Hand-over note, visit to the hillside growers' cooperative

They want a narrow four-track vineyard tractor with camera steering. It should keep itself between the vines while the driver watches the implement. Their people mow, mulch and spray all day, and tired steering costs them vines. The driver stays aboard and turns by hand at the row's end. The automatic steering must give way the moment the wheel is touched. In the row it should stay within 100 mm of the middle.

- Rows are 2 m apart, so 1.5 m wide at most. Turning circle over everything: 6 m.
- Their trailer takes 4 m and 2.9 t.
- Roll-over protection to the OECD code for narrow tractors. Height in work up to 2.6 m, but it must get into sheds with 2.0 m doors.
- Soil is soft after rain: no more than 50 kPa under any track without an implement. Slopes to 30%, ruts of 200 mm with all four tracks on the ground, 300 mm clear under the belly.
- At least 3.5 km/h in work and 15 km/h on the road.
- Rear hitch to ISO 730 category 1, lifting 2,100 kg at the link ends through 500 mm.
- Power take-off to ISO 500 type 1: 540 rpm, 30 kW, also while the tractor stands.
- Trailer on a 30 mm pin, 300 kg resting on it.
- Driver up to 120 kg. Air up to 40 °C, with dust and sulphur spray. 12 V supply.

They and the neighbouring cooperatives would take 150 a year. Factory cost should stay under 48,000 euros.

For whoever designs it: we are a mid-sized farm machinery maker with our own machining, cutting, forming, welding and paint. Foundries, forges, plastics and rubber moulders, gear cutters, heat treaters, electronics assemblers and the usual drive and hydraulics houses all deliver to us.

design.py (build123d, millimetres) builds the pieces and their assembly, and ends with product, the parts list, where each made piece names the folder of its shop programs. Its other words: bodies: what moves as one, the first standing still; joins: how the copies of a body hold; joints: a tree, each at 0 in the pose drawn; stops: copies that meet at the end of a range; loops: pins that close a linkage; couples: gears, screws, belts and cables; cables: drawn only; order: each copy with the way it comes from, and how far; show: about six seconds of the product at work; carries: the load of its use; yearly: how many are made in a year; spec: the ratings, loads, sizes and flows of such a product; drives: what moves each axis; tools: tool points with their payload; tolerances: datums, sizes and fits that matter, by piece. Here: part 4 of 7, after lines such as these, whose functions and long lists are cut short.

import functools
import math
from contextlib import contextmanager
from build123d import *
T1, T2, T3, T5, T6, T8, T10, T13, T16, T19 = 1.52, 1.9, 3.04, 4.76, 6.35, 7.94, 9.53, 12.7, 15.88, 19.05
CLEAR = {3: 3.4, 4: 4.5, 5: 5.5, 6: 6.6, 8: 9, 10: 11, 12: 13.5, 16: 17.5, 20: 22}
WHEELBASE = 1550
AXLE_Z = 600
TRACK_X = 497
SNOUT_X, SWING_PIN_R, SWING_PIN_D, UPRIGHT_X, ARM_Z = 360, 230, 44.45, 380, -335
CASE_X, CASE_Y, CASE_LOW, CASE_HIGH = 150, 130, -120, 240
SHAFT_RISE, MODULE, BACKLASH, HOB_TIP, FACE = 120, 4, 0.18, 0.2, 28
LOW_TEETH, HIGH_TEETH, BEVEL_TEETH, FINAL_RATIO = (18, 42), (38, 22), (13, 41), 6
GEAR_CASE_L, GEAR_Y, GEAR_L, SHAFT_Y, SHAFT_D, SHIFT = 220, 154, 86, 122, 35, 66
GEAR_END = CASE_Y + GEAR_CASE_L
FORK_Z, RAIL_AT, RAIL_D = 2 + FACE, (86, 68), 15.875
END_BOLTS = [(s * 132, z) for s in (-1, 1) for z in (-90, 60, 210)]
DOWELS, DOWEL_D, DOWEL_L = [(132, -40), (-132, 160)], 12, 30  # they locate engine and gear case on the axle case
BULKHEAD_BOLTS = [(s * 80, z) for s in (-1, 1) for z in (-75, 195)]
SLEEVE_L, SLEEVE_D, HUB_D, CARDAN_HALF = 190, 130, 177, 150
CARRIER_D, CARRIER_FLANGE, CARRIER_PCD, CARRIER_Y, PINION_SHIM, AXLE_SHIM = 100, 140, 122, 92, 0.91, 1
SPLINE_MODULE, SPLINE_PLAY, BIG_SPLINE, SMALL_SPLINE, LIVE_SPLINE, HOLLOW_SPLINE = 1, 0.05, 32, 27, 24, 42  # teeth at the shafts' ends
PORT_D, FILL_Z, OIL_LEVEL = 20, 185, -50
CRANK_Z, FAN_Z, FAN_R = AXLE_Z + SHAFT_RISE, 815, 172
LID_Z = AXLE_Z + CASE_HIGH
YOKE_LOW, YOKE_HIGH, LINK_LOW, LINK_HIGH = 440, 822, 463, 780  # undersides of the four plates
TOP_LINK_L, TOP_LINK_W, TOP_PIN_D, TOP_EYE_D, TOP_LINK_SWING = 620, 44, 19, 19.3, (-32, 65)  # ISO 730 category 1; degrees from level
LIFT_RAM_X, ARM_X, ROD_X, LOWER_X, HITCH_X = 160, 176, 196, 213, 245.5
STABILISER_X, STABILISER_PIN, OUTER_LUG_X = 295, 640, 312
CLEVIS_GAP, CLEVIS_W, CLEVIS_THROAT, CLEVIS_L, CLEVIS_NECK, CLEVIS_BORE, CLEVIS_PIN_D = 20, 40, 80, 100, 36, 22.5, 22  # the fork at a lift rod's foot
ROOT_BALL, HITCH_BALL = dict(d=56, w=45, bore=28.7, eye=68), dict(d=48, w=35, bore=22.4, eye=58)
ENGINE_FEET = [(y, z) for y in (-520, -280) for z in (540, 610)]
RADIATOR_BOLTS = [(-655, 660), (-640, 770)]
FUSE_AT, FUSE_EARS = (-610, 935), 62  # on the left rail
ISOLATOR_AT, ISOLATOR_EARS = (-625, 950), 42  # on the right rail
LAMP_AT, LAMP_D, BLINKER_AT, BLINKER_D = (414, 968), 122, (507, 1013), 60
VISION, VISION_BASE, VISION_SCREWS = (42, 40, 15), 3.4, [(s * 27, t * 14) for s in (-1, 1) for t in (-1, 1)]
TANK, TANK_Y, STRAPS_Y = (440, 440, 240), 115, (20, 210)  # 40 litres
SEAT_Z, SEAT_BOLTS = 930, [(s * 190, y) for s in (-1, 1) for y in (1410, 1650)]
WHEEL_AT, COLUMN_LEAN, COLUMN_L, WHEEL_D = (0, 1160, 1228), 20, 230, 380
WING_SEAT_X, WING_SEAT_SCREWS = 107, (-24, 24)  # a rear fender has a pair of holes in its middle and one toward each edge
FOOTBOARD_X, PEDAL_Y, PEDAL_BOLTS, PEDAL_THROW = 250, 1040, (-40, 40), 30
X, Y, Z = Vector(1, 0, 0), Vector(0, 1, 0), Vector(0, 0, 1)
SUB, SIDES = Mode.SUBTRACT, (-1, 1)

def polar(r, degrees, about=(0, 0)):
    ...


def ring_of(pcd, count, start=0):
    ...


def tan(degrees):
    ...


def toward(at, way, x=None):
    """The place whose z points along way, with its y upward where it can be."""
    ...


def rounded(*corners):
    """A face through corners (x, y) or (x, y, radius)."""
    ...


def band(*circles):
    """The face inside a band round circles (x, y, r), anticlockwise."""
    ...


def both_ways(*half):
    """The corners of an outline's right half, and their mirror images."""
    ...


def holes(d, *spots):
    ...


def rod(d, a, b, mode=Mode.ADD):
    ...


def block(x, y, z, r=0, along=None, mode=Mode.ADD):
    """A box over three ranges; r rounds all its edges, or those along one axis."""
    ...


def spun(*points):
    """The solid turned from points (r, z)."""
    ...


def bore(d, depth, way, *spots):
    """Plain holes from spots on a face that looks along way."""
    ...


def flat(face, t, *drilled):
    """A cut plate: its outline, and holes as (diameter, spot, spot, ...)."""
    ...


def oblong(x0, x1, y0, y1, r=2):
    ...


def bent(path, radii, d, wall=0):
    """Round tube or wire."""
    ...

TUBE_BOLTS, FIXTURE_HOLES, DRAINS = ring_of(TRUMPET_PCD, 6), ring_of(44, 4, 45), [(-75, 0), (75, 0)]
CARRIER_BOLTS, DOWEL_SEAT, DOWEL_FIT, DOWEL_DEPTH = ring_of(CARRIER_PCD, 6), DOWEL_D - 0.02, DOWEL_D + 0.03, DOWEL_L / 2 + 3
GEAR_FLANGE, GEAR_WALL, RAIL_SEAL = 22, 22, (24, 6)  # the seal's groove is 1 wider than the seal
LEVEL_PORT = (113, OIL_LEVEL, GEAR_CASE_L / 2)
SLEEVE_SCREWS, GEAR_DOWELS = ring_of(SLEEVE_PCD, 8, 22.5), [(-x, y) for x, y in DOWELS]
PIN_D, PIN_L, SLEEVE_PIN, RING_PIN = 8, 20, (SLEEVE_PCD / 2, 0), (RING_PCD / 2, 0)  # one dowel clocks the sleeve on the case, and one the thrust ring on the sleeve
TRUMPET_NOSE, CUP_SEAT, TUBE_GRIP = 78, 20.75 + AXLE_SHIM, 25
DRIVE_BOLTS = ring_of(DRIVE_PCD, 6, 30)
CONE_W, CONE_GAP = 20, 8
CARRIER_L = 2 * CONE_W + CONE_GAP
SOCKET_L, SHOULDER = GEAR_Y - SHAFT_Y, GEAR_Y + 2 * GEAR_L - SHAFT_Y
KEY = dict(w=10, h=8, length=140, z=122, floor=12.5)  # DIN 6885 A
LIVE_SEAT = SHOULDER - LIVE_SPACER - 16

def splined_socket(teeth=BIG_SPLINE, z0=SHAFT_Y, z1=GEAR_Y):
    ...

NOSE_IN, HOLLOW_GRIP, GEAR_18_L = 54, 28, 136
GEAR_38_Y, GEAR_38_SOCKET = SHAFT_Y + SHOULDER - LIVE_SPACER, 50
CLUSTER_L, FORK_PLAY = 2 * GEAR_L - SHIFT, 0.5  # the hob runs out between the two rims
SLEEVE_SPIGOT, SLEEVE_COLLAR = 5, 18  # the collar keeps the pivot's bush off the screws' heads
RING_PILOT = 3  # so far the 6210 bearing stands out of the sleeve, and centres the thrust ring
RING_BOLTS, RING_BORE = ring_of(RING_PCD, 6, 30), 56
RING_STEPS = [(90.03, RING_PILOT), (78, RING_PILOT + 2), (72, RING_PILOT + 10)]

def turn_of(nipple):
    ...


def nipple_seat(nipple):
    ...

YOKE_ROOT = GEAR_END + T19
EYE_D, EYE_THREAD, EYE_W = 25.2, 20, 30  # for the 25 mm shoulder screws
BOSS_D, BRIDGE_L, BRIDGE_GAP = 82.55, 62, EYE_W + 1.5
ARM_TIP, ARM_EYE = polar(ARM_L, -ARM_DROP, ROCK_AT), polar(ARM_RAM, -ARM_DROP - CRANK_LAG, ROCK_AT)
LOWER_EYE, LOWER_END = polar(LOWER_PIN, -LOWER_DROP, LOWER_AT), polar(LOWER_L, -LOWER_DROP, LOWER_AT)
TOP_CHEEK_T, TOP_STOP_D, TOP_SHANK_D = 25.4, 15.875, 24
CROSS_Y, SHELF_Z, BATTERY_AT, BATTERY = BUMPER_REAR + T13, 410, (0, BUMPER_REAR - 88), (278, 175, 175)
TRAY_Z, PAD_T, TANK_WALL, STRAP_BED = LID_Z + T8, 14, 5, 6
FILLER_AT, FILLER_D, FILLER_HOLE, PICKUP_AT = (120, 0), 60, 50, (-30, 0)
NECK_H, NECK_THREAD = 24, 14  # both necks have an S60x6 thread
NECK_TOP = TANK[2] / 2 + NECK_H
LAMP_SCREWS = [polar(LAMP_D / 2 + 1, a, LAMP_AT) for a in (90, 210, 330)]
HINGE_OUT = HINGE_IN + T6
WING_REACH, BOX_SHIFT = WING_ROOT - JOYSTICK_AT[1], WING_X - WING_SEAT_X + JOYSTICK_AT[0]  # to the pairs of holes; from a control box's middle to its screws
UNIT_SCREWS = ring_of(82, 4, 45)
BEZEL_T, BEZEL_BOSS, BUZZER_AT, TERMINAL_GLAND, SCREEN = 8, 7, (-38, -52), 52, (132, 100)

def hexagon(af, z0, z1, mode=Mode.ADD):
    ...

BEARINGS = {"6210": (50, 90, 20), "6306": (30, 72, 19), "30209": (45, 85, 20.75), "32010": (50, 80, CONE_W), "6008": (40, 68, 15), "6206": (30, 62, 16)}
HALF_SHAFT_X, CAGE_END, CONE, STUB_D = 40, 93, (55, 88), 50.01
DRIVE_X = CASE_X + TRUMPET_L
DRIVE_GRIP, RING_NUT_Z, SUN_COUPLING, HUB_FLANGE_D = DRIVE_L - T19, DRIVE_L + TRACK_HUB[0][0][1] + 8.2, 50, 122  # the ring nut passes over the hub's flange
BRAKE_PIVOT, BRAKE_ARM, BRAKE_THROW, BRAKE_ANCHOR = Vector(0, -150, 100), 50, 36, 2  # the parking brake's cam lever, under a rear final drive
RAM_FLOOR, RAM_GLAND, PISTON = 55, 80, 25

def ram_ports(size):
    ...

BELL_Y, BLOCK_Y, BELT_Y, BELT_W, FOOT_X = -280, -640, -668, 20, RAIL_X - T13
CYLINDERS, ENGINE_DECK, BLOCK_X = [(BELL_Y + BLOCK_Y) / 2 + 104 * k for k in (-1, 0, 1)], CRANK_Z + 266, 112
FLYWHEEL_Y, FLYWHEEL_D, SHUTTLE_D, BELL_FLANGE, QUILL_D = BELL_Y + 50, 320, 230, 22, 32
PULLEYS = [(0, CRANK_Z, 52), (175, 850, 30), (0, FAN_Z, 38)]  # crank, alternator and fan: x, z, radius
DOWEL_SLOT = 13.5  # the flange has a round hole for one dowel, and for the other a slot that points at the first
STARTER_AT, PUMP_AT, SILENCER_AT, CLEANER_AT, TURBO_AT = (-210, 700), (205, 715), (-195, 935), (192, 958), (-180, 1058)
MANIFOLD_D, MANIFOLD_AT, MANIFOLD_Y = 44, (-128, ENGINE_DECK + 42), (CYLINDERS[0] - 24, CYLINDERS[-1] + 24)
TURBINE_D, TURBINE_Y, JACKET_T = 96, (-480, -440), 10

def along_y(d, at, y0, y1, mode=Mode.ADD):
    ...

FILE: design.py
def make_engine():
    axis, ports = PULLEYS[0], ENGINE_DECK + 36
    locating, clocking = (Vector(x, AXLE_Z + z) for x, z in DOWELS)
    with BuildPart() as engine:
        block((-CASE_X, CASE_X), (-CASE_Y - BELL_FLANGE, -CASE_Y), (AXLE_Z + CASE_LOW, LID_Z), 20, Axis.Y)
        along_y(SHUTTLE_D, axis, FLYWHEEL_Y, -CASE_Y)
        along_y(FLYWHEEL_D + 30, axis, BELL_Y, FLYWHEEL_Y)
        block((STARTER_AT[0] - 48, 0), (BELL_Y, BELL_Y + 40), (STARTER_AT[1] - 48, STARTER_AT[1] + 48), 30, Axis.Y)
        block((-BLOCK_X, BLOCK_X), (BLOCK_Y, BELL_Y), (545, ENGINE_DECK), 16, Axis.Y)
        block((-95, 95), (BLOCK_Y + 20, BELL_Y - 20), (450, 570), 22)
        block((-100, 100), (BLOCK_Y + 4, BELL_Y - 4), (ENGINE_DECK - 10, ENGINE_DECK + 80), 8)
        block((-72, 72), (BLOCK_Y + 30, BELL_Y - 14), (ENGINE_DECK + 50, ENGINE_DECK + 130), 22)
        for y in sorted({y for y, _ in ENGINE_FEET}):
            block((-FOOT_X, FOOT_X), (y - 24, y + 24), (526, 626), 8, Axis.X)
        for y in CYLINDERS:
            rod(36, (MANIFOLD_AT[0], y, ports), (0, y, ports))
        along_y(MANIFOLD_D, MANIFOLD_AT, *MANIFOLD_Y)  # exhaust manifold
        for d, y0, y1 in ((TURBINE_D, *TURBINE_Y), (56, TURBINE_Y[1], -400), (100, -400, -364)):  # turbine, bearing and compressor
            along_y(d, TURBO_AT, y0, y1)
        rod(36, (SILENCER_AT[0], -460, TURBO_AT[1]), (SILENCER_AT[0], -460, SILENCER_AT[1] + 70))
        block((90, 165), (CYLINDERS[0] - 20, CYLINDERS[-1] + 20), (1040, 1100), 10)  # water-cooled charge cooler
        block((100, PUMP_AT[0] + 42), (-470, -440), (PUMP_AT[1] - 42, PUMP_AT[1] + 42), 10, Axis.Y)
        block((100, PULLEYS[1][0] - 55), (-620, -590), (PULLEYS[1][1] - 20, PULLEYS[1][1] + 20))
        along_y(70, PULLEYS[2], BELT_Y + BELT_W + 1, BLOCK_Y + 10)
        along_y(50.1, axis, BLOCK_Y - 1, -CASE_Y, SUB)
        along_y(FLYWHEEL_D + 0.2, axis, BELL_Y + 4.9, FLYWHEEL_Y - 7.9, SUB)
        along_y(SHUTTLE_D - 23.8, axis, FLYWHEEL_Y - 0.1, -CASE_Y - 13.9, SUB)
        along_y(78, axis, -CASE_Y - 2, -CASE_Y, SUB)  # clears the inner ring of the axle case's bearing
        along_y(20.1, PULLEYS[2], BELT_Y, BLOCK_Y + 40, SUB)
        bore(CLEAR[16], BELL_FLANGE + 1, Y, *[(x, -CASE_Y, AXLE_Z + z) for x, z in END_BOLTS])
        with BuildSketch(Plane.XZ.offset(CASE_Y)):
            with Locations(locating):
                Circle(DOWEL_FIT / 2)
            with Locations(clocking):
                SlotOverall(DOWEL_SLOT, DOWEL_FIT, rotation=X.get_angle(clocking - locating))
        extrude(amount=DOWEL_DEPTH, mode=SUB)
        for s in SIDES:
            bore(16, 30, X * s, *[(s * FOOT_X, y, z) for y, z in ENGINE_FEET])
    return engine.part


def make_crankshaft():
    with BuildPart() as crank:
        rod(STUB_D, (0, 0, BELT_Y), (0, 0, FLYWHEEL_Y - 1))
        rod(2 * PULLEYS[0][2], (0, 0, BELT_Y), (0, 0, BELT_Y + BELT_W))
        rod(FLYWHEEL_D, (0, 0, BELL_Y + 5), (0, 0, FLYWHEEL_Y - 8))
        rod(QUILL_D, (0, 0, FLYWHEEL_Y - 1), (0, 0, GEAR_Y))
        splined_socket(LIVE_SPLINE)
    return crank.part


def make_shuttle_shaft():
    """The reverser's output, with its clutch drum."""
    with BuildPart() as shaft:
        rod(SHUTTLE_D - 24, (0, 0, FLYWHEEL_Y), (0, 0, -CASE_Y - 14))
        rod(STUB_D, (0, 0, FLYWHEEL_Y), (0, 0, GEAR_Y))
        rod(QUILL_D + 0.2, (0, 0, FLYWHEEL_Y), (0, 0, GEAR_Y), SUB)
        splined_socket(HOLLOW_SPLINE, GEAR_Y - NOSE_IN - 1)
    return shaft.part


def pulley(r, reach):
    rod(2 * r, (0, 0, BELT_Y), (0, 0, BELT_Y + BELT_W))
    rod(20, (0, 0, BELT_Y), (0, 0, reach))


def make_fan():
    """It draws the air rearward through the core."""
    blade = Solid.extrude(rounded((24, -16), (FAN_R - 2, -34, 14), (FAN_R - 2, 34, 14), (24, 16)), Z * 3)
    with BuildPart() as fan:
        pulley(PULLEYS[2][2], BLOCK_Y + 39.9)
        rod(66, (0, 0, BELT_Y - 40), (0, 0, BELT_Y))
        add([Rot(0, 0, 360 * k / 7) * Pos(0, 0, BELT_Y - 25) * Rot(-30, 0, 0) * blade for k in range(7)])
    return fan.part


def make_alternator_pulley():
    with BuildPart() as piece:
        pulley(PULLEYS[1][2], BLOCK_Y + 39.9)
    return piece.part


def make_fan_belt():
    with BuildPart() as belt:
        with BuildSketch():
            add(band(*[(x, z, r + 4.5) for x, z, r in PULLEYS]))
            add(band(*PULLEYS), mode=SUB)
        extrude(amount=BELT_W - 4)
    return belt.part


def canister(d, at, y0, y1, edge):
    can = Solid.make_cylinder(d / 2, y1 - y0, Plane((at[0], y0, at[1]), z_dir=Y))
    add(can.fillet(edge, can.edges().filter_by(GeomType.CIRCLE)))


def make_alternator():
    with BuildPart() as alternator:
        canister(110, PULLEYS[1], BELT_Y + BELT_W + 1, -500, 12)
        along_y(12, (PULLEYS[1][0] + 25, PULLEYS[1][1]), -505, -485)
        along_y(20.1, PULLEYS[1], BELT_Y, BLOCK_Y + 40, SUB)
    return alternator.part


def make_starter():
    x, z = STARTER_AT
    with BuildPart() as starter:
        canister(88, STARTER_AT, BELL_Y - 190, BELL_Y, 6)
        canister(50, (x, z + 62), BELL_Y - 130, BELL_Y - 5, 4)
        along_y(12, (x, z + 70), BELL_Y - 148, BELL_Y - 125)
    return starter.part


def make_silencer():
    x, z = SILENCER_AT
    with BuildPart() as silencer:
        canister(140, SILENCER_AT, -570, -215, 18)
        add(bent([(x, -230, z), (x, -158, z), (x, -158, 430), (x - 50, -158, 380)], [45, 45], 42, 2))
    return silencer.part


def make_turbo_jacket():
    """Silica felt in a skin of stainless foil, round turbine and exhaust manifold: it keeps their heat from the hood"""
    hot = [make_engine(), make_silencer()]
    with BuildPart() as jacket:
        for d, at, (y0, y1) in ((TURBINE_D, TURBO_AT, TURBINE_Y), (MANIFOLD_D, MANIFOLD_AT, MANIFOLD_Y)):
            canister(d + 2 * JACKET_T, at, y0 - JACKET_T, y1 + JACKET_T, JACKET_T / 2)
        add(hot, mode=SUB)
    return jacket.part


def make_air_cleaner():
    with BuildPart() as cleaner:
        canister(130, CLEANER_AT, -450, -170, 14)
        rod(50, (BLOCK_X, -340, 932), (CLEANER_AT[0], -340, 932))
    return cleaner.part


PUMP_PORTS = [(PUMP_AT[0] + s * 20, -350, PUMP_AT[1] + 15) for s in SIDES]


def make_oil_pump():
    x, z = PUMP_AT
    with BuildPart() as pump:
        block((x - 40, x + 40), (-440, -365), (z - 40, z + 40), 16, Axis.Y)
        for px, py, pz in PUMP_PORTS:
            along_y(20, (px, pz), -370, py)
    return pump.part


# A cross-flow core of 0.17 m2, all of it swept through a box shroud, with the hydraulic oil's cooler before it
RADIATOR, RADIATOR_TANK = (222, -778, -723, 600, 988), 256  # half width, front, back, foot, top; half width over the side tanks
SHROUD_Y, RING_Y, TANK_BACK = -703, -676, -712
COOLANT_PORTS = [toward((-239, -690, 680), Y), toward((205, -684, 962), X)]
COOLER_PORTS = [toward((238, -690, z), Y) for z in (750, 655)]


def make_radiator():
    half, front, back, foot, top = RADIATOR
    with BuildPart() as radiator:
        block((-half, half), (front, back), (foot, top))
        add([Solid.make_box(2 * half, 3, 3, Plane((-half, front - 2, z))) for z in range(foot + 20, top - 10, 29)])
        block((-200, 200), (front - 30, front), (635, 770), 6, Axis.Y)
        block((-half, half), (back, SHROUD_Y), (foot, top))
        block((3 - half, half - 3), (back, SHROUD_Y - 3), (foot + 3, top - 3), mode=SUB)
        along_y(2 * FAN_R + 14, (0, FAN_Z), SHROUD_Y - 3, RING_Y)
        along_y(2 * FAN_R + 8, (0, FAN_Z), back, RING_Y, SUB)
        for s in SIDES:
            plan = rounded(*[(s * x, y, r) for x, y, r in ((half, front + 2, 0), (RADIATOR_TANK, front + 34, 12), (RADIATOR_TANK, TANK_BACK, 6), (half, TANK_BACK, 0))])
            extrude(Pos(0, 0, foot) * plan, top - foot, Z)
            block((s * (RADIATOR_TANK - 8), s * FOOT_X), (TANK_BACK - 8, TANK_BACK), (645, 790))
            block((s * (FOOT_X - 13), s * FOOT_X), (TANK_BACK - 8, -625), (645, 790))
            bore(8, 13, X * s, *[(s * FOOT_X, y, z) for y, z in RADIATOR_BOLTS])
        outlet, inlet = (port.position for port in COOLANT_PORTS)
        along_y(32, (outlet.X, outlet.Z), TANK_BACK - 10, outlet.Y)
        block((half + 2, RADIATOR_TANK - 2), (TANK_BACK - 10, inlet.Y + 18), (inlet.Z - 18, inlet.Z + 18), 8, Axis.X)
        rod(32, inlet, inlet + X * 25)
        rod(30, (238, -730, top), (238, -730, top + 22))  # filler and pressure cap
        for at in (port.position for port in COOLER_PORTS):
            along_y(16, (at.X, at.Z), TANK_BACK - 5, at.Y)
            rod(16, (195, front - 18, at.Z), (at.X, front + 22, at.Z))
    return radiator.part


# The hydraulic oil's tank hangs under the front lid, left of the gear case
OIL_TANK, OIL_TANK_BOLTS = ((168, 324), (136, 322), (420, LID_Z - 6)), [(x, y) for x in (202, 248) for y in (158, 300)]
OIL_TANK_PORTS = {"suction": toward((240, OIL_TANK[1][0] - 14, 446), Y), "return": toward((290, OIL_TANK[1][0] - 14, 790), Y), "drain": toward((295, OIL_TANK[1][1] + 14, 745), Y)}


def make_oil_tank():
    top = OIL_TANK[2][1]
    with BuildPart() as tank:
        block(*OIL_TANK, 14)
        block(*[(a + 2, b - 2) for a, b in OIL_TANK], 12, mode=SUB)
        for x, y in OIL_TANK_BOLTS:
            rod(20, (x, y, top - 14), (x, y, LID_Z))
        for d, y in ((36, 180), (44, 270)):  # filler with breather and dipstick, and the return filter's lid
            rod(d, (293, y, top - 1), (293, y, top + 24))
        for d, port in zip((26, 18, 16), OIL_TANK_PORTS.values()):
            rod(d, port.position, port.position + Y * math.copysign(15, sum(OIL_TANK[1]) / 2 - port.position.Y))
        bore(8, 16, Z, *[(x, y, LID_Z) for x, y in OIL_TANK_BOLTS])
    return tank.part


BATTERY_POSTS = [(s * 110, -55, BATTERY[2] + 16) for s in SIDES]


def make_battery():
    w, d, h = BATTERY
    with BuildPart() as battery:
        block((-w / 2, w / 2), (-d / 2, d / 2), (0, T13), 6, Axis.Z)
        block((6 - w / 2, w / 2 - 6), (-d / 2, d / 2), (0, h), 6, Axis.Z)
        for x, y, z in BATTERY_POSTS:
            rod(18, (x, y, h), (x, y, z))
    return battery.part


def post_clamp(reach):
    with BuildPart() as clamp:
        block((-16, reach), (-15, 15), (0, 20), 4, Axis.Z)
        bore(17.96, 16, -Z, (0, 0, 0))
    return clamp.part


def make_plus_clamp():
    return post_clamp(60)


def make_minus_clamp():
    return post_clamp(16)


FUSE_BOX = (100, 52, 30)


def make_fuse_box():
    w, h, d = FUSE_BOX
    with BuildPart() as box:
        block((-w / 2, w / 2), (-h / 2, h / 2), (0, d), 4, Axis.Z)
        add(flat(band((-FUSE_EARS, 0, 9), (FUSE_EARS, 0, 9)), 5, (CLEAR[6], (-FUSE_EARS, 0), (FUSE_EARS, 0))))
    return box.part


def make_battery_switch():
    with BuildPart() as switch:
        block((-28, 28), (-28, 28), (0, 36), 8, Axis.Z)
        add(flat(band((0, -ISOLATOR_EARS, 9), (0, ISOLATOR_EARS, 9)), 5, (CLEAR[6], (0, -ISOLATOR_EARS), (0, ISOLATOR_EARS))))
        rod(30, (0, 0, 36), (0, 0, 44))
        block((-22, 22), (-4, 4), (42, 62), 3, Axis.X)
        for s in SIDES:
            rod(12, (s * 16, -40, 24), (s * 16, -20, 24))
    return switch.part


def make_tank_neck():
    """Its pilot centres it in the tank's hole, and its flange is spin-welded on"""
    r, pilot = FILLER_D / 2, FILLER_HOLE / 2 - 0.2
    with BuildPart() as neck:
        add(spun((20, 0), (r, 0), (r, 4 - NECK_H), (r + 10, 4 - NECK_H), (r + 10, -NECK_H), (pilot, -NECK_H), (pilot, -NECK_H - TANK_WALL), (20, -NECK_H - TANK_WALL)))
    return neck.part


def screw_cap():
    """On a neck of the tank, whose top is z = 0."""
    r = FILLER_D / 2
    add(spun((0, 0), (r, 0), (r, -NECK_THREAD), (r + 6, -NECK_THREAD), (r + 6, 6), (r, 12), (0, 12)))


PICKUP_Z = 22


def make_fuel_pickup():
    with BuildPart() as pickup:
        screw_cap()
        rod(10, (0, 0, 20 - TANK[2] / 2 - NECK_TOP), (0, 0, 0))
        rod(20, (0, 0, 0), (0, 0, PICKUP_Z + 8))
        for s in SIDES:
            rod(8, (5 * s, 0, PICKUP_Z), (5 * s, -30, PICKUP_Z))
    return pickup.part


def make_fuel_cap():
    with BuildPart() as cap:
        screw_cap()
        block((-28, 28), (-5, 5), (10, 26), 4, Axis.X)
    return cap.part


# ---------------------------------------------------------------- lamps, camera parts and controls

def lamp_bowl(d, flange, bowl, depth, screws):
    """A reflector with its flange on z = 0."""
    with BuildPart() as lamp:
        add(spun((0, -depth), (bowl / 4, -depth), (bowl / 2, -depth / 3), (bowl / 2, 0), (flange / 2, 0), (flange / 2, 3), (d / 2 - 2, 3), (bowl / 2 - 3, -depth / 4),
                 (bowl / 5, -0.7 * depth), (bowl / 12, -0.7 * depth), (bowl / 12, -depth / 4), (0, -depth / 5)))
        bore(3.2, 3, Z, *[(x, y, 3) for x, y in screws])
    return lamp.part


def lamp_lens(d, rise):
    r = d / 2
    with BuildPart() as lens:
        with BuildSketch(Plane.XZ):
            with BuildLine():
                Polyline((0, rise - 3), (0, rise))
                ThreePointArc((0, rise), (r / 2, 0.8 * rise + 1), (r, 5))
                Polyline((r, 5), (r, 3), (r - 2, 3))
                ThreePointArc((r - 2, 3), (r / 2, 0.8 * rise - 2), (0, rise - 3))
            make_face()
        revolve(axis=Axis.Z)
    return lens.part


def make_head_lamp():
    return lamp_bowl(LAMP_D - 6, LAMP_D + 8, LAMP_D - 13, 56, [(x - LAMP_AT[0], z - LAMP_AT[1]) for x, z in LAMP_SCREWS])


def make_head_lamp_lens():
    return lamp_lens(LAMP_D - 6, 20)


def make_indicator():
    return lamp_bowl(BLINKER_D - 13, BLINKER_D + 2, BLINKER_D - 17, 28, ring_of(BLINKER_D - 6, 2))


def make_indicator_lens():
    return lamp_lens(BLINKER_D - 13, 17)


WORK_LAMP_HEAD = (26, 86)  # from its stud


def make_work_lamp():
    """The stud points to -z, through the tab; the lamp shines along z."""
    u, v = -WORK_LAMP_HEAD[0], WORK_LAMP_HEAD[1]
    with BuildPart() as lamp:
        rod(8, (0, 0, -16), (0, 0, 0))
        rod(20, (0, 0, 0), (0, 0, 70))
        rod(18, (0, 0, 62), (u, v, 74))
        add(Pos(u, v, 56) * spun((0, 0), (20, 2), (40, 12), (52, 28), (56, 48), (0, 48)))
    return lamp.part


def make_work_lamp_rim():
    with BuildPart() as rim:
        add(Pos(-WORK_LAMP_HEAD[0], WORK_LAMP_HEAD[1], 104) * spun((0, 0), (60, 0), (60, 14), (52, 16), (0, 22)))
    return rim.part


TAIL_LAMP = (120, 76, 60)


def make_tail_lamp():
    w, d, h = TAIL_LAMP
    with BuildPart() as lamp:
        block((-w / 2, w / 2), (-d / 2, d / 2), (0, h), 8, Axis.Y)
        bore(6, 14, -Z, *[(0, y, 0) for y in WING_SEAT_SCREWS])
    return lamp.part


def make_tail_lamp_lens():
    w, d, h = TAIL_LAMP
    with BuildPart() as lens:
        block((4 - w / 2, w / 2 - 4), (d / 2, d / 2 + 12), (4, h - 4), 6, Axis.Y)
    return lens.part


def make_camera_lamp():
    with BuildPart() as lamp:
        add(spun((0, -8), (16, -8), (16, 11), (14, 11), (5, 2), (3, 2), (2, 5), (0, 6)))
    return lamp.part


def make_camera_module():
    with BuildPart() as module:
        block((-10, 10), (-10, 10), (-9, -3))
        add(spun((0, -3), (8, -3), (8, 9), (7, 10.5), (0, 12)))
    return module.part


def make_vision_module():
    """Its heat spreader lies on the housing's back wall"""
    w, h, d = VISION
    with BuildPart() as module:
        add(flat(oblong(-32, 32, -h / 2, h / 2, 4), VISION_BASE, (CLEAR[3], *VISION_SCREWS)))
        block((-w / 2, w / 2), (-h / 2, h / 2), (0, d))
    return module.part


def make_row_sensor():
    with BuildPart() as sensor:
        block((-13, 13), (-13, 13), (0, 22), 4, Axis.Z)
        rod(23, (0, 0, 22), (0, 0, 44))
        rod(18, (0, 0, -12), (0, 0, 0))
        rod(6, (0, 0, 10), (-22, 0, 10))
    return sensor.part


def make_row_sensor_cap():
    with BuildPart() as cap:
        add(spun((0, 44), (11.5, 44), (11.5, 66), (10, 68), (9, 68), (9, 67), (0, 67)))
    return cap.part


def make_row_sensor_nut():
    with BuildPart() as piece:
        hexagon(24, 0, 4)
        rod(18, (0, 0, 0), (0, 0, 4), SUB)
    return piece.part


UNIT_L, UNIT_AF, STEM_TOP = 110, 84, COLUMN_L - 22
UNIT_PORTS = [Vector(s * 20, -UNIT_AF / 2 - 8, z) for z in (-40, -84) for s in SIDES]
OVERRIDE_AT, PRIORITY_AT, OVERRIDE_L, PRIORITY_L = Vector(UNIT_AF / 2, -18, -50), Vector(UNIT_AF / 2, 6, -92), 48, 64  # on the unit's sensing and supply galleries


def make_steering_unit():
    with BuildPart() as unit:
        block((-UNIT_AF / 2, UNIT_AF / 2), (-UNIT_AF / 2, UNIT_AF / 2), (-T6 - UNIT_L, -T6), 8, Axis.Z)
        rod(50, (0, 0, -T6), (0, 0, STEM_TOP - 36))
        for port in UNIT_PORTS:
            rod(18, port, (port.X, 0, port.Z))
        rod(25.05, (0, 0, -60), (0, 0, STEM_TOP), SUB)
        rod(34, (0, 0, -60), (0, 0, -39.9), SUB)
        bore(8, 16, Z, *[(x, y, -T6) for x, y in UNIT_SCREWS])
        bore(10, 12, X, OVERRIDE_AT)
        bore(16, 14, X, PRIORITY_AT)
    return unit.part


def make_override_switch():
    with BuildPart() as switch:
        add(spun((0, -9), (5, -9), (5, 10), (11, 10), (11, OVERRIDE_L - 12), (7, OVERRIDE_L - 12), (7, OVERRIDE_L), (0, OVERRIDE_L)))
        hexagon(24, 0, 12)
    return switch.part


def make_priority_valve():
    with BuildPart() as valve:
        add(spun((0, -12), (8, -12), (8, 10), (14, 10), (14, PRIORITY_L - 14), (7, PRIORITY_L - 14), (7, PRIORITY_L), (0, PRIORITY_L)))
        hexagon(30, 0, 16)
    return valve.part

def make_steering_shaft():
    with BuildPart() as shaft:
        add(spun((0, -59.95), (16.9, -59.95), (16.9, -40), (12.5, -40), (12.5, STEM_TOP - 30), (6, STEM_TOP - 30), (6, STEM_TOP + 21), (0, STEM_TOP + 21)))
        hexagon(19, STEM_TOP - 30, STEM_TOP - 3)
    return shaft.part


def make_steering_wheel():
    r = WHEEL_D / 2 - 15
    with BuildPart() as wheel:
        add(Pos(0, 0, COLUMN_L) * Solid.revolve(Plane.XZ * oblong(r - 15, r + 15, -14, 14, 13), 360, Axis.Z))
        add(spun((0, STEM_TOP - 30), (30, STEM_TOP - 30), (42, COLUMN_L), (22, COLUMN_L), (22, STEM_TOP), (0, STEM_TOP)))
        for a in (90, 200, 340):
            rod(16, (*polar(26, a), STEM_TOP - 9), (*polar(r, a), COLUMN_L - 1))
        hexagon(19.05, STEM_TOP - 30, STEM_TOP, SUB)
    return wheel.part


def make_wheel_cap():
    with BuildPart() as cap:
        add(spun((0, 0), (19, 0), (19, -8), (22, -8), (22, 0), (34, 0), (33, 16), (26, 20), (0, 21)))
    return cap.part


def panel_part(body, depth, *head):
    """A round instrument, with the panel's face on z = 0."""
    with BuildPart() as piece:
        add(spun((0, -depth), (body / 2, -depth), (body / 2, 0), *head))
    return piece.part


def make_stop_button():
    return panel_part(22.4, 48, (15, 0), (15, 8), (11, 8), (11, 18), (20, 20), (20, 28), (12, 33), (0, 34))


def make_key_switch():
    with BuildPart() as switch:
        add(panel_part(22.4, 48, (15, 0), (15, 5), (9, 8), (0, 8)))
        block((-2, 2), (-11, 11), (6, 30), 4, Axis.X)
    return switch.part


def make_throttle_knob():
    return panel_part(22.4, 48, (15, 0), (15, 4), (13, 5), (12, 22), (10, 24), (0, 24))


def selector_switch():
    with BuildPart() as switch:
        add(panel_part(22.4, 48, (15, 0), (15, 8), (12, 10), (0, 10)))
        block((-3.5, 3.5), (-13, 13), (8, 24), 3, Axis.X)
    return switch.part


def make_engine_gauge():
    return panel_part(52.4, 46, (29, 0), (29, 3), (25, 5), (25, 2), (0, 2))


def make_buzzer():
    return panel_part(24, 14, (17, 0), (17, 3), (14, 5), (3, 5), (3, 3), (0, 3))


def make_display():
    with BuildPart() as display:
        block((-SCREEN[0] / 2, SCREEN[0] / 2), (-SCREEN[1] / 2, SCREEN[1] / 2), (-12, 0))
    return display.part


SEAT_BASE, CUSHION_Y, CUSHION_Z = SEAT_Z + T10, (1355, 1760), (958, 1020)  # 175 under the wheel's rim at each thigh
SEAT_PLUG = Vector(170, SEAT_BOLTS[0][1] - 37, SEAT_BASE + 9)


def make_seat():
    with BuildPart() as seat:
        block((-205, 205), (SEAT_BOLTS[0][1] - 25, CUSHION_Y[1] - 28), (SEAT_BASE, SEAT_BASE + 40), 12, Axis.Z)
        block((-232, 232), CUSHION_Y, CUSHION_Z, 28)
        rod(12, SEAT_PLUG, SEAT_PLUG + Y * 14)
        back = Solid.extrude(Plane.XZ * rounded(*both_ways((200, 0), (208, 165, 300), (160, 382, 50))), Y * 84)
        add(Pos(0, CUSHION_Y[1] - 98, 1000) * Rot(-11, 0, 0) * back.fillet(28, [e for e in back.edges() if e.center().Z > 1 and e.bounding_box().size.Y < 1]))
        bore(8, 18, -Z, *[(x, y, SEAT_BASE) for x, y in SEAT_BOLTS])
    return seat.part


JOYSTICK_PIVOT, JOYSTICK_PORTS = (25, 0, 215), [Vector(50, y, z) for y, z in ((-18, 70), (-18, 30), (18, 30))]  # supply, return and rams
JOYSTICK_TAPS = [(-BOX_SHIFT, y, 0) for y in WING_SEAT_SCREWS]


def make_joystick_box():
    with BuildPart() as box:
        block((-42, 42), (-40, 40), (0, 125), 8, Axis.Z)
        block((-38, 88), (-60, 60), (122, JOYSTICK_PIVOT[2]), 8)
        folds = [point for k in range(5) for point in ((44 - 2 * k, 18 * k), (56 - 2 * k, 18 * k + 9))]
        add(Pos(JOYSTICK_PIVOT) * spun((0, 0), *folds, (14, 92), (14, 150), (20, 160), (20, 230), (12, 240), (0, 240)))
        for port in JOYSTICK_PORTS:
            rod(18, port, port - X * 12)
        bore(6, 14, -Z, *JOYSTICK_TAPS)
    return box.part


LEVER_Z, LEVER_THROW, LEVER_ARM, LEVER_AHEAD, HAND_BRAKE_ARM = 108, 70, 57.5, 18, 27
LEVER_TAPS = [(BOX_SHIFT, LEVER_AHEAD + y, 0) for y in WING_SEAT_SCREWS]


def lever_box(rise, cables=1, top=24):  # the cables enter at rise over the pivot
    gate = top * tan(LEVER_THROW / 2) + 6.8
    with BuildPart() as box:
        block((-42, 42), (-68, 68), (0, LEVER_Z + top), 10, Axis.X)
        block((-6.1, 6.1), (-60, 60), (15, LEVER_Z + top - 5), mode=SUB)
        block((-6.1, 6.1), (-gate, gate), (LEVER_Z, LEVER_Z + top), mode=SUB)
        bore(9 * cables, 10, -Y, (0, -68, LEVER_Z + rise))
        rod(12, (-7, 0, LEVER_Z), (7, 0, LEVER_Z))
        bore(6, 14, -Z, *LEVER_TAPS)
    return box.part


def make_shift_lever():
    with BuildPart() as lever:
        add(spun((0, -LEVER_ARM), (5.5, -LEVER_ARM), (5.5, 120), (17, 132), (19, 152), (12, 164), (0, 166)))
        rod(36, (-6, 0, 0), (6, 0, 0))
        rod(12.1, (-7, 0, 0), (7, 0, 0), SUB)
    return lever.part


def make_hand_brake_lever():  # it draws its cables from above the pivot, and is cranked forward, clear of the roll bar's cheek
    with BuildPart() as lever:
        rod(11, (0, 0, 0), (0, 0, 68))
        add(Pos(0, 0, 64) * Rot(LEVER_THROW / 2, 0, 0) * spun((0, 0), (5, 0), (5, 74), (14, 80), (14, 184), (6, 184), (6, 194), (0, 194)))
        rod(36, (-6, 0, 0), (6, 0, 0))
        rod(12.1, (-7, 0, 0), (7, 0, 0), SUB)
    return lever.part


PEDAL_Z, PEDAL_BOX, PEDAL_L = 40, (60, 130, 70), 170


def make_pedal_box():
    w, d, h = PEDAL_BOX
    slot = (h - PEDAL_Z) * tan(PEDAL_THROW / 2) + 8 / math.cos(math.radians(PEDAL_THROW / 2))
    with BuildPart() as box:
        block((-w / 2, w / 2), (-d / 2, d / 2), (0, h), 10, Axis.Z)
        block((-6.1, 6.1), (-slot, slot), (PEDAL_Z - 17, h), mode=SUB)
        rod(12, (-7, 0, PEDAL_Z), (7, 0, PEDAL_Z))
        bore(8, 16, -Z, *[(0, y, 0) for y in PEDAL_BOLTS])
    return box.part


def make_pedal():
    with BuildPart() as pedal:
        rod(28, (-6, 0, 0), (6, 0, 0))
        block((-6, 6), (-8, 8), (0, PEDAL_L))
        block((-35, 35), (4, 18), (PEDAL_L - 40, PEDAL_L + 10), 8, Axis.Y)
        rod(12.1, (-7, 0, 0), (7, 0, 0), SUB)
    return pedal.part


LOCK_PIN_L, LOCK_PULL, LATCH_PULL = 2 * HINGE_OUT, 85.5, 36


def detent_pin(d, grip):
    """The ball near its tip is left out, and the ring lies flat."""
    with BuildPart() as pin:
        add(spun((0, -grip - 8.5), (d / 2 - 1, -grip - 8.5), (d / 2, -grip - 6.5), (d / 2, 0), (0.75 * d, 0), (0.75 * d, 2.5), (d / 2, 2.5), (d / 2, 11.5), (0, 11.5)))
        add(Pos(0, -11.6, 8.6) * Solid.make_torus(11.6, 0.9))
    return pin.part


def make_lock_pin():
    return detent_pin(16, 80)


def make_latch_pin():
    return detent_pin(8, 30)


def make_top_link():
    with BuildPart() as link:
        for z in (0, TOP_LINK_L):
            rod(46, (-14, 0, z), (14, 0, z))
            rod(32, (-TOP_LINK_W / 2, 0, z), (TOP_LINK_W / 2, 0, z))
        rod(TOP_SHANK_D, (0, 0, 0), (0, 0, TOP_LINK_L))
        rod(42, (0, 0, 140), (0, 0, TOP_LINK_L - 140))
        rod(10, (-70, 0, TOP_LINK_L / 2), (70, 0, TOP_LINK_L / 2))
        for z in (0, TOP_LINK_L):
            rod(TOP_EYE_D, (-30, 0, z), (30, 0, z), SUB)
    return link.part


TOP_PIN_GRIP, TOP_PIN_L = 94, 118


def make_top_link_pin():
    r = TOP_PIN_D / 2
    with BuildPart() as pin:
        add(spun((0, -TOP_PIN_L), (7, -TOP_PIN_L), (8, 1 - TOP_PIN_L), (8, -TOP_PIN_GRIP), (r - 1, -TOP_PIN_GRIP), (r, 1 - TOP_PIN_GRIP), (r, 0), (0, 0)))
        hexagon(30, 0, 12)
    return pin.part


def link_eye(ball):
    with BuildPart() as eye:
        rod(ball["eye"], (0, 0, -11), (0, 0, 11))
        add(Solid.make_sphere(ball["d"] / 2 + 0.05), mode=SUB)
    return eye.part


def link_ball(size):
    with BuildPart() as ball:
        add(Solid.make_sphere(size["d"] / 2))
        rod(size["d"] + 2, (0, 0, -size["w"] / 2), (0, 0, size["w"] / 2), Mode.INTERSECT)
        rod(size["bore"], (0, 0, -size["w"]), (0, 0, size["w"]), SUB)
    return ball.part


def turnbuckle(ends, barrel):
    """Two ball ends (centre, bore, the ball's width) with their pins along z, and the barrel with its tommy bar between two fractions of the length.
    The balls are drawn with their eyes, and the threads as set"""
    a, b = (at for at, _, _ in ends)
    along = (b - a).normalized()
    with BuildPart() as piece:
        for s, (at, d, width) in zip((1, -1), ends):
            rod(d + 28, at - Z * 6, at + Z * 6)
            rod(d + 9, at - Z * width / 2, at + Z * width / 2)
            add(Plane(at, along * s, along.cross(Y)).location * Solid.make_box(100, 26, 10, Plane((0, -13, -5))))
        rod(24, a + along * 92, b - along * 92)
        rod(36, *(a + (b - a) * f for f in barrel))
        rod(10, *(a + (b - a) * sum(barrel) / 2 + Y * (s * 50) for s in SIDES))
        for at, d, _ in ends:
            rod(d, at - Z * 20, at + Z * 20, SUB)
    return piece.part


def make_lift_rod():
    """A ball at its head. The fork at its foot pulls the lower link in its middle plane, so that the link doesn't roll on its balls"""
    foot, eye = Vector(math.dist(ARM_TIP, LOWER_EYE), 0, LOWER_X + T19 / 2 - ROD_X), CLEVIS_BORE + 28
    across = lambda width: (foot.Z - width / 2, foot.Z + width / 2)
    with BuildPart() as piece:
        add(turnbuckle([(Z * T16 / 2, EYE_D, T16), (foot, CLEVIS_BORE, T16)], (0.33, 0.67)))
        block((foot.X - CLEVIS_L, foot.X), (-CLEVIS_NECK / 2, CLEVIS_NECK / 2), across(CLEVIS_W), 8, Axis.Y)
        rod(eye, *[(foot.X, 0, z) for z in across(CLEVIS_W)])
        block((foot.X - CLEVIS_THROAT, foot.X + eye), (-eye, eye), across(CLEVIS_GAP), 4, Axis.Y, SUB)
        rod(CLEVIS_BORE, *[(foot.X, 0, z) for z in across(CLEVIS_W)], SUB)
    return piece.part


CIRCLIP_T, CIRCLIP_B, CIRCLIP_LUG, CIRCLIP_GAP, GROOVE_D, GROOVE_W, GROOVE_EDGE = 1.2, 2.8, 4.2, 3.6, 21, 1.3, 2  # DIN 471, 22 x 1.2
CLEVIS_GRIP = CLEVIS_W + 0.2


def make_clevis_pin():
    head, tip = 5, CLEVIS_GRIP + GROOVE_W + GROOVE_EDGE
    with BuildPart() as pin:
        rod(CLEVIS_PIN_D, (0, 0, -tip), (0, 0, 0))
        rod(1.5 * CLEVIS_PIN_D, (0, 0, 0), (0, 0, head))
        chamfer(pin.edges().group_by(Axis.Z)[0] + pin.edges().group_by(Axis.Z)[-1], 0.3)
        with BuildSketch(Plane.XY.offset(-CLEVIS_GRIP)):
            Circle(CLEVIS_PIN_D)
            Circle(GROOVE_D / 2, mode=SUB)
        extrude(amount=-GROOVE_W, mode=SUB)
    return pin.part


def make_circlip():
    r, lug_x = GROOVE_D / 2, (CIRCLIP_GAP + CIRCLIP_LUG) / 2
    with BuildPart() as ring:
        with BuildSketch():
            with Locations((0, 0.2 * CIRCLIP_B)):
                Circle(r + 0.8 * CIRCLIP_B)
            with Locations((0, -r)):
                Rectangle(CIRCLIP_GAP + 2 * CIRCLIP_LUG, r)
            Circle(r + CIRCLIP_LUG, mode=Mode.INTERSECT)
            Circle(r, mode=SUB)
            with Locations((0, -r)):
                Rectangle(CIRCLIP_GAP, r, mode=SUB)
            holes(2, *[(s * lug_x, -r - CIRCLIP_LUG / 3) for s in SIDES])
        extrude(amount=CIRCLIP_T)
    return ring.part


def make_stabiliser():
    """Its front ball sits on the lower link's own bar, so that lifting doesn't change its length"""
    return turnbuckle([(Vector(), ROOT_BALL["bore"], 33), (Vector(STABILISER_PIN, 0, LOWER_X + T19 + 8 - STABILISER_X), 20.1, 16)], (0.26, 0.56))


# ---------------------------------------------------------------- putting together: helpers

PLACES, BODIES, JOINS, ORDER = {}, {"front": []}, [], []
JOINTS, LOOPS, COUPLES, STOPS, PORTS = [], [], [], [], {}
FRAME, BODY, BENCH = [Location()], ["front"], [ORDER]
HERE = Location()


def numbers(v):
    return [round(c, 4) + 0 for c in v]


def spot(point):
    return numbers((FRAME[-1] * Pos(Vector(point))).position)


def turn(at, way=Z):
    return (at * Pos(Vector(way))).position - at.position


def heading(way):
    return numbers(turn(FRAME[-1], way))


@contextmanager
def on(body=None, frame=None):
    """What follows belongs to this body, and is placed in this frame."""
    BODY.append(body or BODY[-1])
    FRAME.append(FRAME[-1] if frame is None else frame)
    yield
    BODY.pop()
    FRAME.pop()


@contextmanager
def group(name, way, travel, aside=None):
    """Built aside, then brought in from way; where there is no straight way in, from aside first."""
    BENCH.append([])
    yield
    ORDER.append({"group": name, "steps": BENCH.pop()})
    BENCH[-1].append({"put": ["@" + name], **({"path": [heading(way * travel), heading(aside)]} if aside else {"from": heading(way), "travel": travel})})


@contextmanager
def unit(way, travel):
    """The parts of one bought unit go in together."""
    BENCH.append([])
    yield
    parts = [copy for step in BENCH.pop() for copy in step["put"]]
    BENCH[-1].append({"put": parts, "from": heading(way), "travel": travel})


def put(name, at=HERE, way=None, travel=60, body=None, how=None, **joins):
    """One copy, which comes from way, or along its own z."""
    PLACES.setdefault(name, []).append(FRAME[-1] * at)
    copy = f"{name}-{len(PLACES[name])}"
    BODIES.setdefault(body or BODY[-1], []).append(copy)
    BENCH[-1].append({"put": [copy], **(how or {"from": heading(turn(at) if way is None else way), "travel": travel})})
    JOINS.extend([copy, other, join] for join, others in joins.items() for other in ([others] if isinstance(others, str) else others))
    return copy


def fix(kind, d, length, way, *spots, travel=0, aside=None):
    """Screws whose heads look along way, or nuts and washers (length 0) that stand on the spots. Where there is no straight way in, they come from aside."""
    name = f"{kind} {'' if kind in ('Tapping screw', 'Shoulder screw') else 'M'}{d}{f'x{length}' if length else ''}"
    if aside:
        return [put(name, toward(at, way), how={"path": [heading(way * (travel or length + 2)), heading(aside)]}) for at in spots]
    with unit(way, travel or (length + 2 if length else 3 * d)):
        return [put(name, toward(at, way)) for at in spots]


def joint(name, at, axis, kind="hinge", moves=None, carrier=None, **more):
    JOINTS.append({"name": name, "type": kind, "on": carrier or BODY[-1], "moves": moves or name, "at": spot(at), "axis": numbers(axis), **more})
    return name


def pinned(first, second, at, axis, **more):
    LOOPS.append({"between": [first, second], "at": spot(at), "axis": numbers(axis), **more})


def couple(follows, drive, between, **more):
    COUPLES.append({"follows": follows, "drive": drive, "between": between, **more})


def stops(name, between, *angles):
    STOPS.extend({"joint": name, "at": angle, "between": between} for angle in angles)


def beside(s, x, t):
    """For a plate drawn in side view, from x to x + t on side s."""
    return Plane.YZ.offset(x if s > 0 else -x - t).location


def facing(y, t, s=1):
    """For a plate drawn in front view, from y to y + t; on side -1 it is turned over."""
    return Plane.XZ.offset(-y - t).location if s > 0 else Pos(0, y, 0) * Rot(0, 0, 180) * Plane.XZ.location


def lying(z, t, s=1):
    """For a plate drawn in plan, from z to z + t; on side -1 it is turned over."""
    return Pos(0, 0, z) if s > 0 else Pos(0, 0, z + t) * Rot(0, 180, 0)


def keyed(y, upper, way=Y):
    """On one of the two shaft lines, with the keyway turned so that the teeth mesh."""
    return Plane((0, y, SHAFT_RISE * upper), -Z if upper else X, way).location


def bearing(number, at, seat, shaft, travel=30):
    with unit(turn(at), travel):
        put(f"Bearing {number} outer", at, press=seat)
        return put(f"Bearing {number} inner", at, body=shaft)


def fit_nipple(at, nipple):
    put("Grease nipple", at * toward(nipple_seat(nipple) + turn_of(nipple), turn_of(nipple)), travel=8)


def fit_pivot_screw(length, way, head, aside=None):
    """A shoulder screw through a 19 mm plate, locked by a thin nut behind it."""
    fix("Shoulder screw", 25, length, way, head, travel=length + 30)
    at = toward(Vector(head) - way * (length + T19), -way)
    put("Thin nut M20", at, travel=12, how=None if aside is None else {"path": [heading(way * -9), heading(aside)]})


def sealed_ring(name, upper, cramped=False):
    """On the pivot sleeve's end, with the lower shaft's seal and the upper shaft's bearing."""
    at = toward((0, GEAR_END + SLEEVE_L, 0), Y)
    with group(name, Y, 60, X * 450 if cramped else None):
        ring = put("Thrust ring", at)
        put("Shaft seal", at * Pos(0, 0, RING_STEPS[1][1]), -Y, 20, press=ring)
        inner = bearing("6008", at * Pos(0, SHAFT_RISE, 0.4), ring, upper)
    for head in [(at * Pos(x, y, T16)).position for x, y in RING_BOLTS]:
        fix("Bolt", 10, 35, Y, head, aside=Vector(math.copysign(300, head.X), 0, 80) if cramped else None)
    return inner


def ram(name, piece, size, base, eye, pin, way, moved):
    along, length = (eye - base).normalized(), (eye - base).length
    tube = joint(name, base, pin)
    stroke = size["closed"] - RAM_FLOOR - RAM_GLAND - PISTON
    slide = joint(name + " rod", eye, along, "slide", carrier=tube, range=[round(size["closed"] + s - length, 2) for s in (0, stroke)])
    pinned(slide, moved, eye, pin)
    PORTS[name] = [Plane(base, pin, along).location * toward(port, Y) for port in ram_ports(size)]
    with unit(way, 160):
        put(piece, Plane(base, pin, along).location, body=tube)
        put(piece + " rod", Plane(eye, pin, along).location, body=slide)


# ---------------------------------------------------------------- putting together: drive line and chassis

AXLES = {"front": Pos(0, 0, AXLE_Z), "rear": Pos(0, WHEELBASE, AXLE_Z) * Rot(0, 0, 180)}
CORNERS = {f"{end} {side}": (end, AXLES[end] * Rot(0, 0, 0 if (end == "front") == (side == "left") else 180)) for end in AXLES for side in ("left", "right")}
SWING_PINS = {}  # by corner


def fit_engine(inner_rings):
    with on(frame=HERE), unit(-Y, 300):
        put("Engine")
        crank = put("Crankshaft", Plane((0, 0, CRANK_Z), -Z, Y).location, body="engine")
        output = put("Shuttle shaft", Plane((0, 0, CRANK_Z), -Z, Y).location, body="shuttle", press=inner_rings)
        couple("shuttle", "engine", [output, crank], ratio=1, unit=True)  # with the forward clutch engaged
        for name in ("Alternator", "Starter", "Silencer", "Turbo jacket", "Air cleaner", "Oil pump"):
            put(name)
        belt = put("Fan belt", facing(BELT_Y + 2, BELT_W - 4))
        for name, (x, z, _) in (("Alternator pulley", PULLEYS[1]), ("Fan", PULLEYS[2])):
            wheel = put(name, toward((x, 0, z), Y), body=joint(name.lower(), (x, BELT_Y, z), Y))
            couple(name.lower(), "engine", [wheel, crank], belt=belt)
    for x, z in END_BOLTS[::-1]:
        fix("Bolt", 16, 40, -Y, (x, -CASE_Y - BELL_FLANGE, z), aside=Z * 300 - X * (0.75 * x) if z > SHAFT_RISE else Z * -300)


def fit_pinion(lower):
    """It is set to its preload in the carrier, and to its depth by the shim."""
    at = toward((0, CARRIER_Y, 0), Y)
    put("Pinion shim", toward((0, CASE_Y, 0), Y), travel=10)
    with group(f"{lower} pinion", Y, 90):
        carrier = put("Pinion carrier", at)
        cone = bearing("32010", toward((0, CARRIER_Y + CONE_W, 0), -Y), carrier, lower)
        pinion = put("Bevel pinion", keyed(0, False), -Y, 80, lower, press=cone)
        put("Pinion spacer", at * Pos(0, 0, CONE_W), body=lower)
        JOINS.append([bearing("32010", at * Pos(0, 0, CONE_W + CONE_GAP), carrier, lower, 40), pinion, "press"])
        put("Pinion nut", at * Pos(0, 0, CARRIER_L), travel=20, body=lower)
    fix("Bolt", 8, 25, Y, *[(x, CARRIER_Y + CARRIER_L, z) for x, z in CARRIER_BOLTS])
    return pinion


def fit_axle(end, upper):
    """A case with its bevel drive, axle tubes and final drives."""
    lower, axle = joint(f"{end} shaft", (0, CASE_Y, 0), Y), joint(f"{end} axle", (0, 0, 0), X)
    joint(upper, (0, 0, SHAFT_RISE), Y, **({"after": {"oscillation": 0}} if end == "front" else {}))
    carried = joint("shuttle", (0, 0, SHAFT_RISE), Y) if end == "front" else upper
    case = put("Axle case")
    for x, y in DRAINS:
        put("Oil plug", toward((x, y, CASE_LOW), -Z), travel=14)
    for s, name in zip(SIDES, ("Breather plug", "Oil plug")):
        put(name, toward((s * CASE_X, 0, FILL_Z), X * s), travel=14)
    rings = []
    for s in SIDES if end == "front" else SIDES[1:]:
        rings.append(bearing("6210", toward((0, s * (CASE_Y - 20), SHAFT_RISE), Y * s), case, carried))
        for x, z in DOWELS:
            put("Dowel 12x30", toward((x, s * (CASE_Y - DOWEL_L / 2), z), Y * s), travel=20, press=case)
    cage = put("Differential", toward((0, 0, 0), X), Z, 350, axle)
    couple(axle, lower, [cage, fit_pinion(lower)], ratio=-BEVEL_TEETH[0] / BEVEL_TEETH[1], unit=True)  # both half shafts turn alike
    for corner in [c for c in CORNERS if CORNERS[c][0] == end]:
        with on(frame=CORNERS[corner][1]):
            with group(f"{corner} axle tube", X, 110):
                tube = put("Axle tube", toward((CASE_X, 0, 0), X))
                put("Axle shim", toward((CASE_X - TRUMPET_NOSE + CUP_SEAT, 0, 0), -X), travel=30)  # the two set preload and backlash
                inner = bearing("30209", toward((CASE_X - TRUMPET_NOSE + BEARINGS["30209"][2], 0, 0), -X), tube, axle)
            JOINS.append([inner, cage, "press"])
            fix("Cap screw", 12, 50, X, *[(CASE_X + TUBE_GRIP, y, z) for y, z in TUBE_BOLTS], travel=70)
            put("Half shaft", toward((HALF_SHAFT_X, 0, 0), X), travel=280, body=axle)
            at, wheel = toward((DRIVE_X, 0, 0), X), joint(f"{corner} sprocket", (TRACK_X, 0, 0), X)
            with unit(X, 60):
                put("Final drive", at)
                couple(wheel, axle, [put("Final drive hub", at, body=wheel), put("Final drive sun", at, body=axle)], ratio=1 / FINAL_RATIO, unit=True)
                if end == "rear":
                    put("Brake bracket", at)
                    cam = at * Pos(BRAKE_PIVOT) * Rot(-BRAKE_THROW / 2, 0, 0)
                    put("Brake arm", cam, body=joint(f"{corner} brake", cam.position, heading(Y), range=[0, BRAKE_THROW]))
            with group(f"{corner} swing stop", X, 180):
                plate = put("Swing plate", at * Pos(0, 0, DRIVE_GRIP))
                SWING_PINS[corner] = put("Swing pin", at * Pos(0, -SWING_PIN_R, DRIVE_GRIP), weld=plate)
            fix("Bolt", 16, 200, X, *[(SNOUT_X, y, z) for y, z in DRIVE_BOLTS])
    if end == "front":
        fit_engine(rings)
    return rings


GEAR_CASE = toward((0, CASE_Y, 0), Y)


def fit_gearbox(end, upper):
    """Two shafts and the case over them; the pivot sleeve stands on its end. The gears lie in the front one; in the rear one the shafts only pass through."""
    lower = f"{end} shaft"
    with on(lower), group(f"{end} main shaft", Y, 40):
        shafts = [put("Main shaft", keyed(SHAFT_Y, False))]
        if end == "front":
            put("Key", keyed(SHAFT_Y, False) * Plane((KEY["floor"], 0, KEY["z"]), Z, X).location, travel=12, press=shafts[0])
    shafts.append(put("Live shaft" if end == "front" else "Input shaft", keyed(SHAFT_Y, True), travel=40, body=upper))
    if end == "front":
        first = put("Gear 18", keyed(GEAR_Y - NOSE_IN, True), travel=320, body="shuttle")
        rail = (-RAIL_AT[0], 10, RAIL_AT[1])
        joint("sliding gear", (0, GEAR_Y, 0), Y, "slide", carrier=lower, range=[0, SHIFT])
        with on(joint("gear shift", rail, Y, "slide", range=[0, SHIFT])), group("sliding gear", Y, 400):
            wheel = put("Sliding gear", keyed(GEAR_Y, False), body="sliding gear")
            with group("shift rail", Vector(rail[0], 0, rail[2]).normalized(), 70):
                stem = put("Shift rail", toward(rail, Y))
                put("Shift fork", toward((0, GEAR_Y + FORK_Z + FORK_PLAY / 2, 0), Y) * Rot(0, 0, math.degrees(math.atan2(RAIL_AT[1], RAIL_AT[0]))), travel=240, weld=stem)
        pinned("gear shift", "sliding gear", (0, GEAR_Y + FORK_Z + T13 / 2, 0), Y, type="slot", along=numbers(Vector(rail[0], 0, rail[2]).normalized()))
        with group("gear 38", Y, 230):
            second = put("Gear 38", keyed(GEAR_38_Y, True, -Y), body="shuttle")
            with on("shuttle"):
                JOINS.append([bearing("6206", toward((0, SHAFT_Y + LIVE_SEAT, SHAFT_RISE), Y), second, upper), shafts[1], "press"])
        put("Distance ring", toward((0, GEAR_38_Y, SHAFT_RISE), Y), travel=90, body=upper)
        couple(lower, "shuttle", [wheel, first], ratio=-LOW_TEETH[0] / LOW_TEETH[1])  # low, as drawn; slid to the rear it is in high, with Gear 38
    case = put("Gear case", GEAR_CASE, travel=290)
    fix("Bolt", 16, 40, Y, *[(x, CASE_Y + GEAR_FLANGE, z) for x, z in END_BOLTS])
    for shaft, z, body in zip(shafts, (0, SHAFT_RISE), (lower, upper)):
        JOINS.append([bearing("6306", toward((0, SHAFT_Y + SHOULDER, z), Y), case, body, 85), shaft, "press"])
    put("Input seal", toward((0, SHAFT_Y + SHOULDER + BEARINGS["6306"][2], SHAFT_RISE), Y), travel=70, press=case)
    put("Oil plug", GEAR_CASE * toward(LEVEL_PORT, X), travel=14)
    put("Rail seal" if end == "front" else "Core plug", GEAR_CASE * Pos(*RAIL_AT, GEAR_CASE_L - RAIL_SEAL[1]), press=case)
    put("Dowel 8x20", GEAR_CASE * Pos(*SLEEVE_PIN, GEAR_CASE_L - PIN_L / 2), travel=20, press=case)
    with group(f"{end} bulkhead", Y, 260), on(frame=HERE):
        weld_yoke() if end == "front" else weld_footboards()
    fix("Bolt", 16, 40, Y, *[(x, YOKE_ROOT, z) for x, z in BULKHEAD_BOLTS])
    tube = put("Pivot sleeve", toward((0, GEAR_END - SLEEVE_SPIGOT, 0), Y), travel=500)
    fix("Cap screw", 16, 40, Y, *[(x, GEAR_END + 20, z) for x, z in SLEEVE_SCREWS], travel=200)
    put("Dowel 8x20", GEAR_CASE * Pos(*RING_PIN, GEAR_CASE_L + SLEEVE_L - PIN_L / 2), travel=20, press=tube)
    return bearing("6210", toward((0, GEAR_END + SLEEVE_L + RING_PILOT - 20, 0), Y), tube, lower)


LUG_Z = LINK_HIGH - BRIDGE_GAP - T13
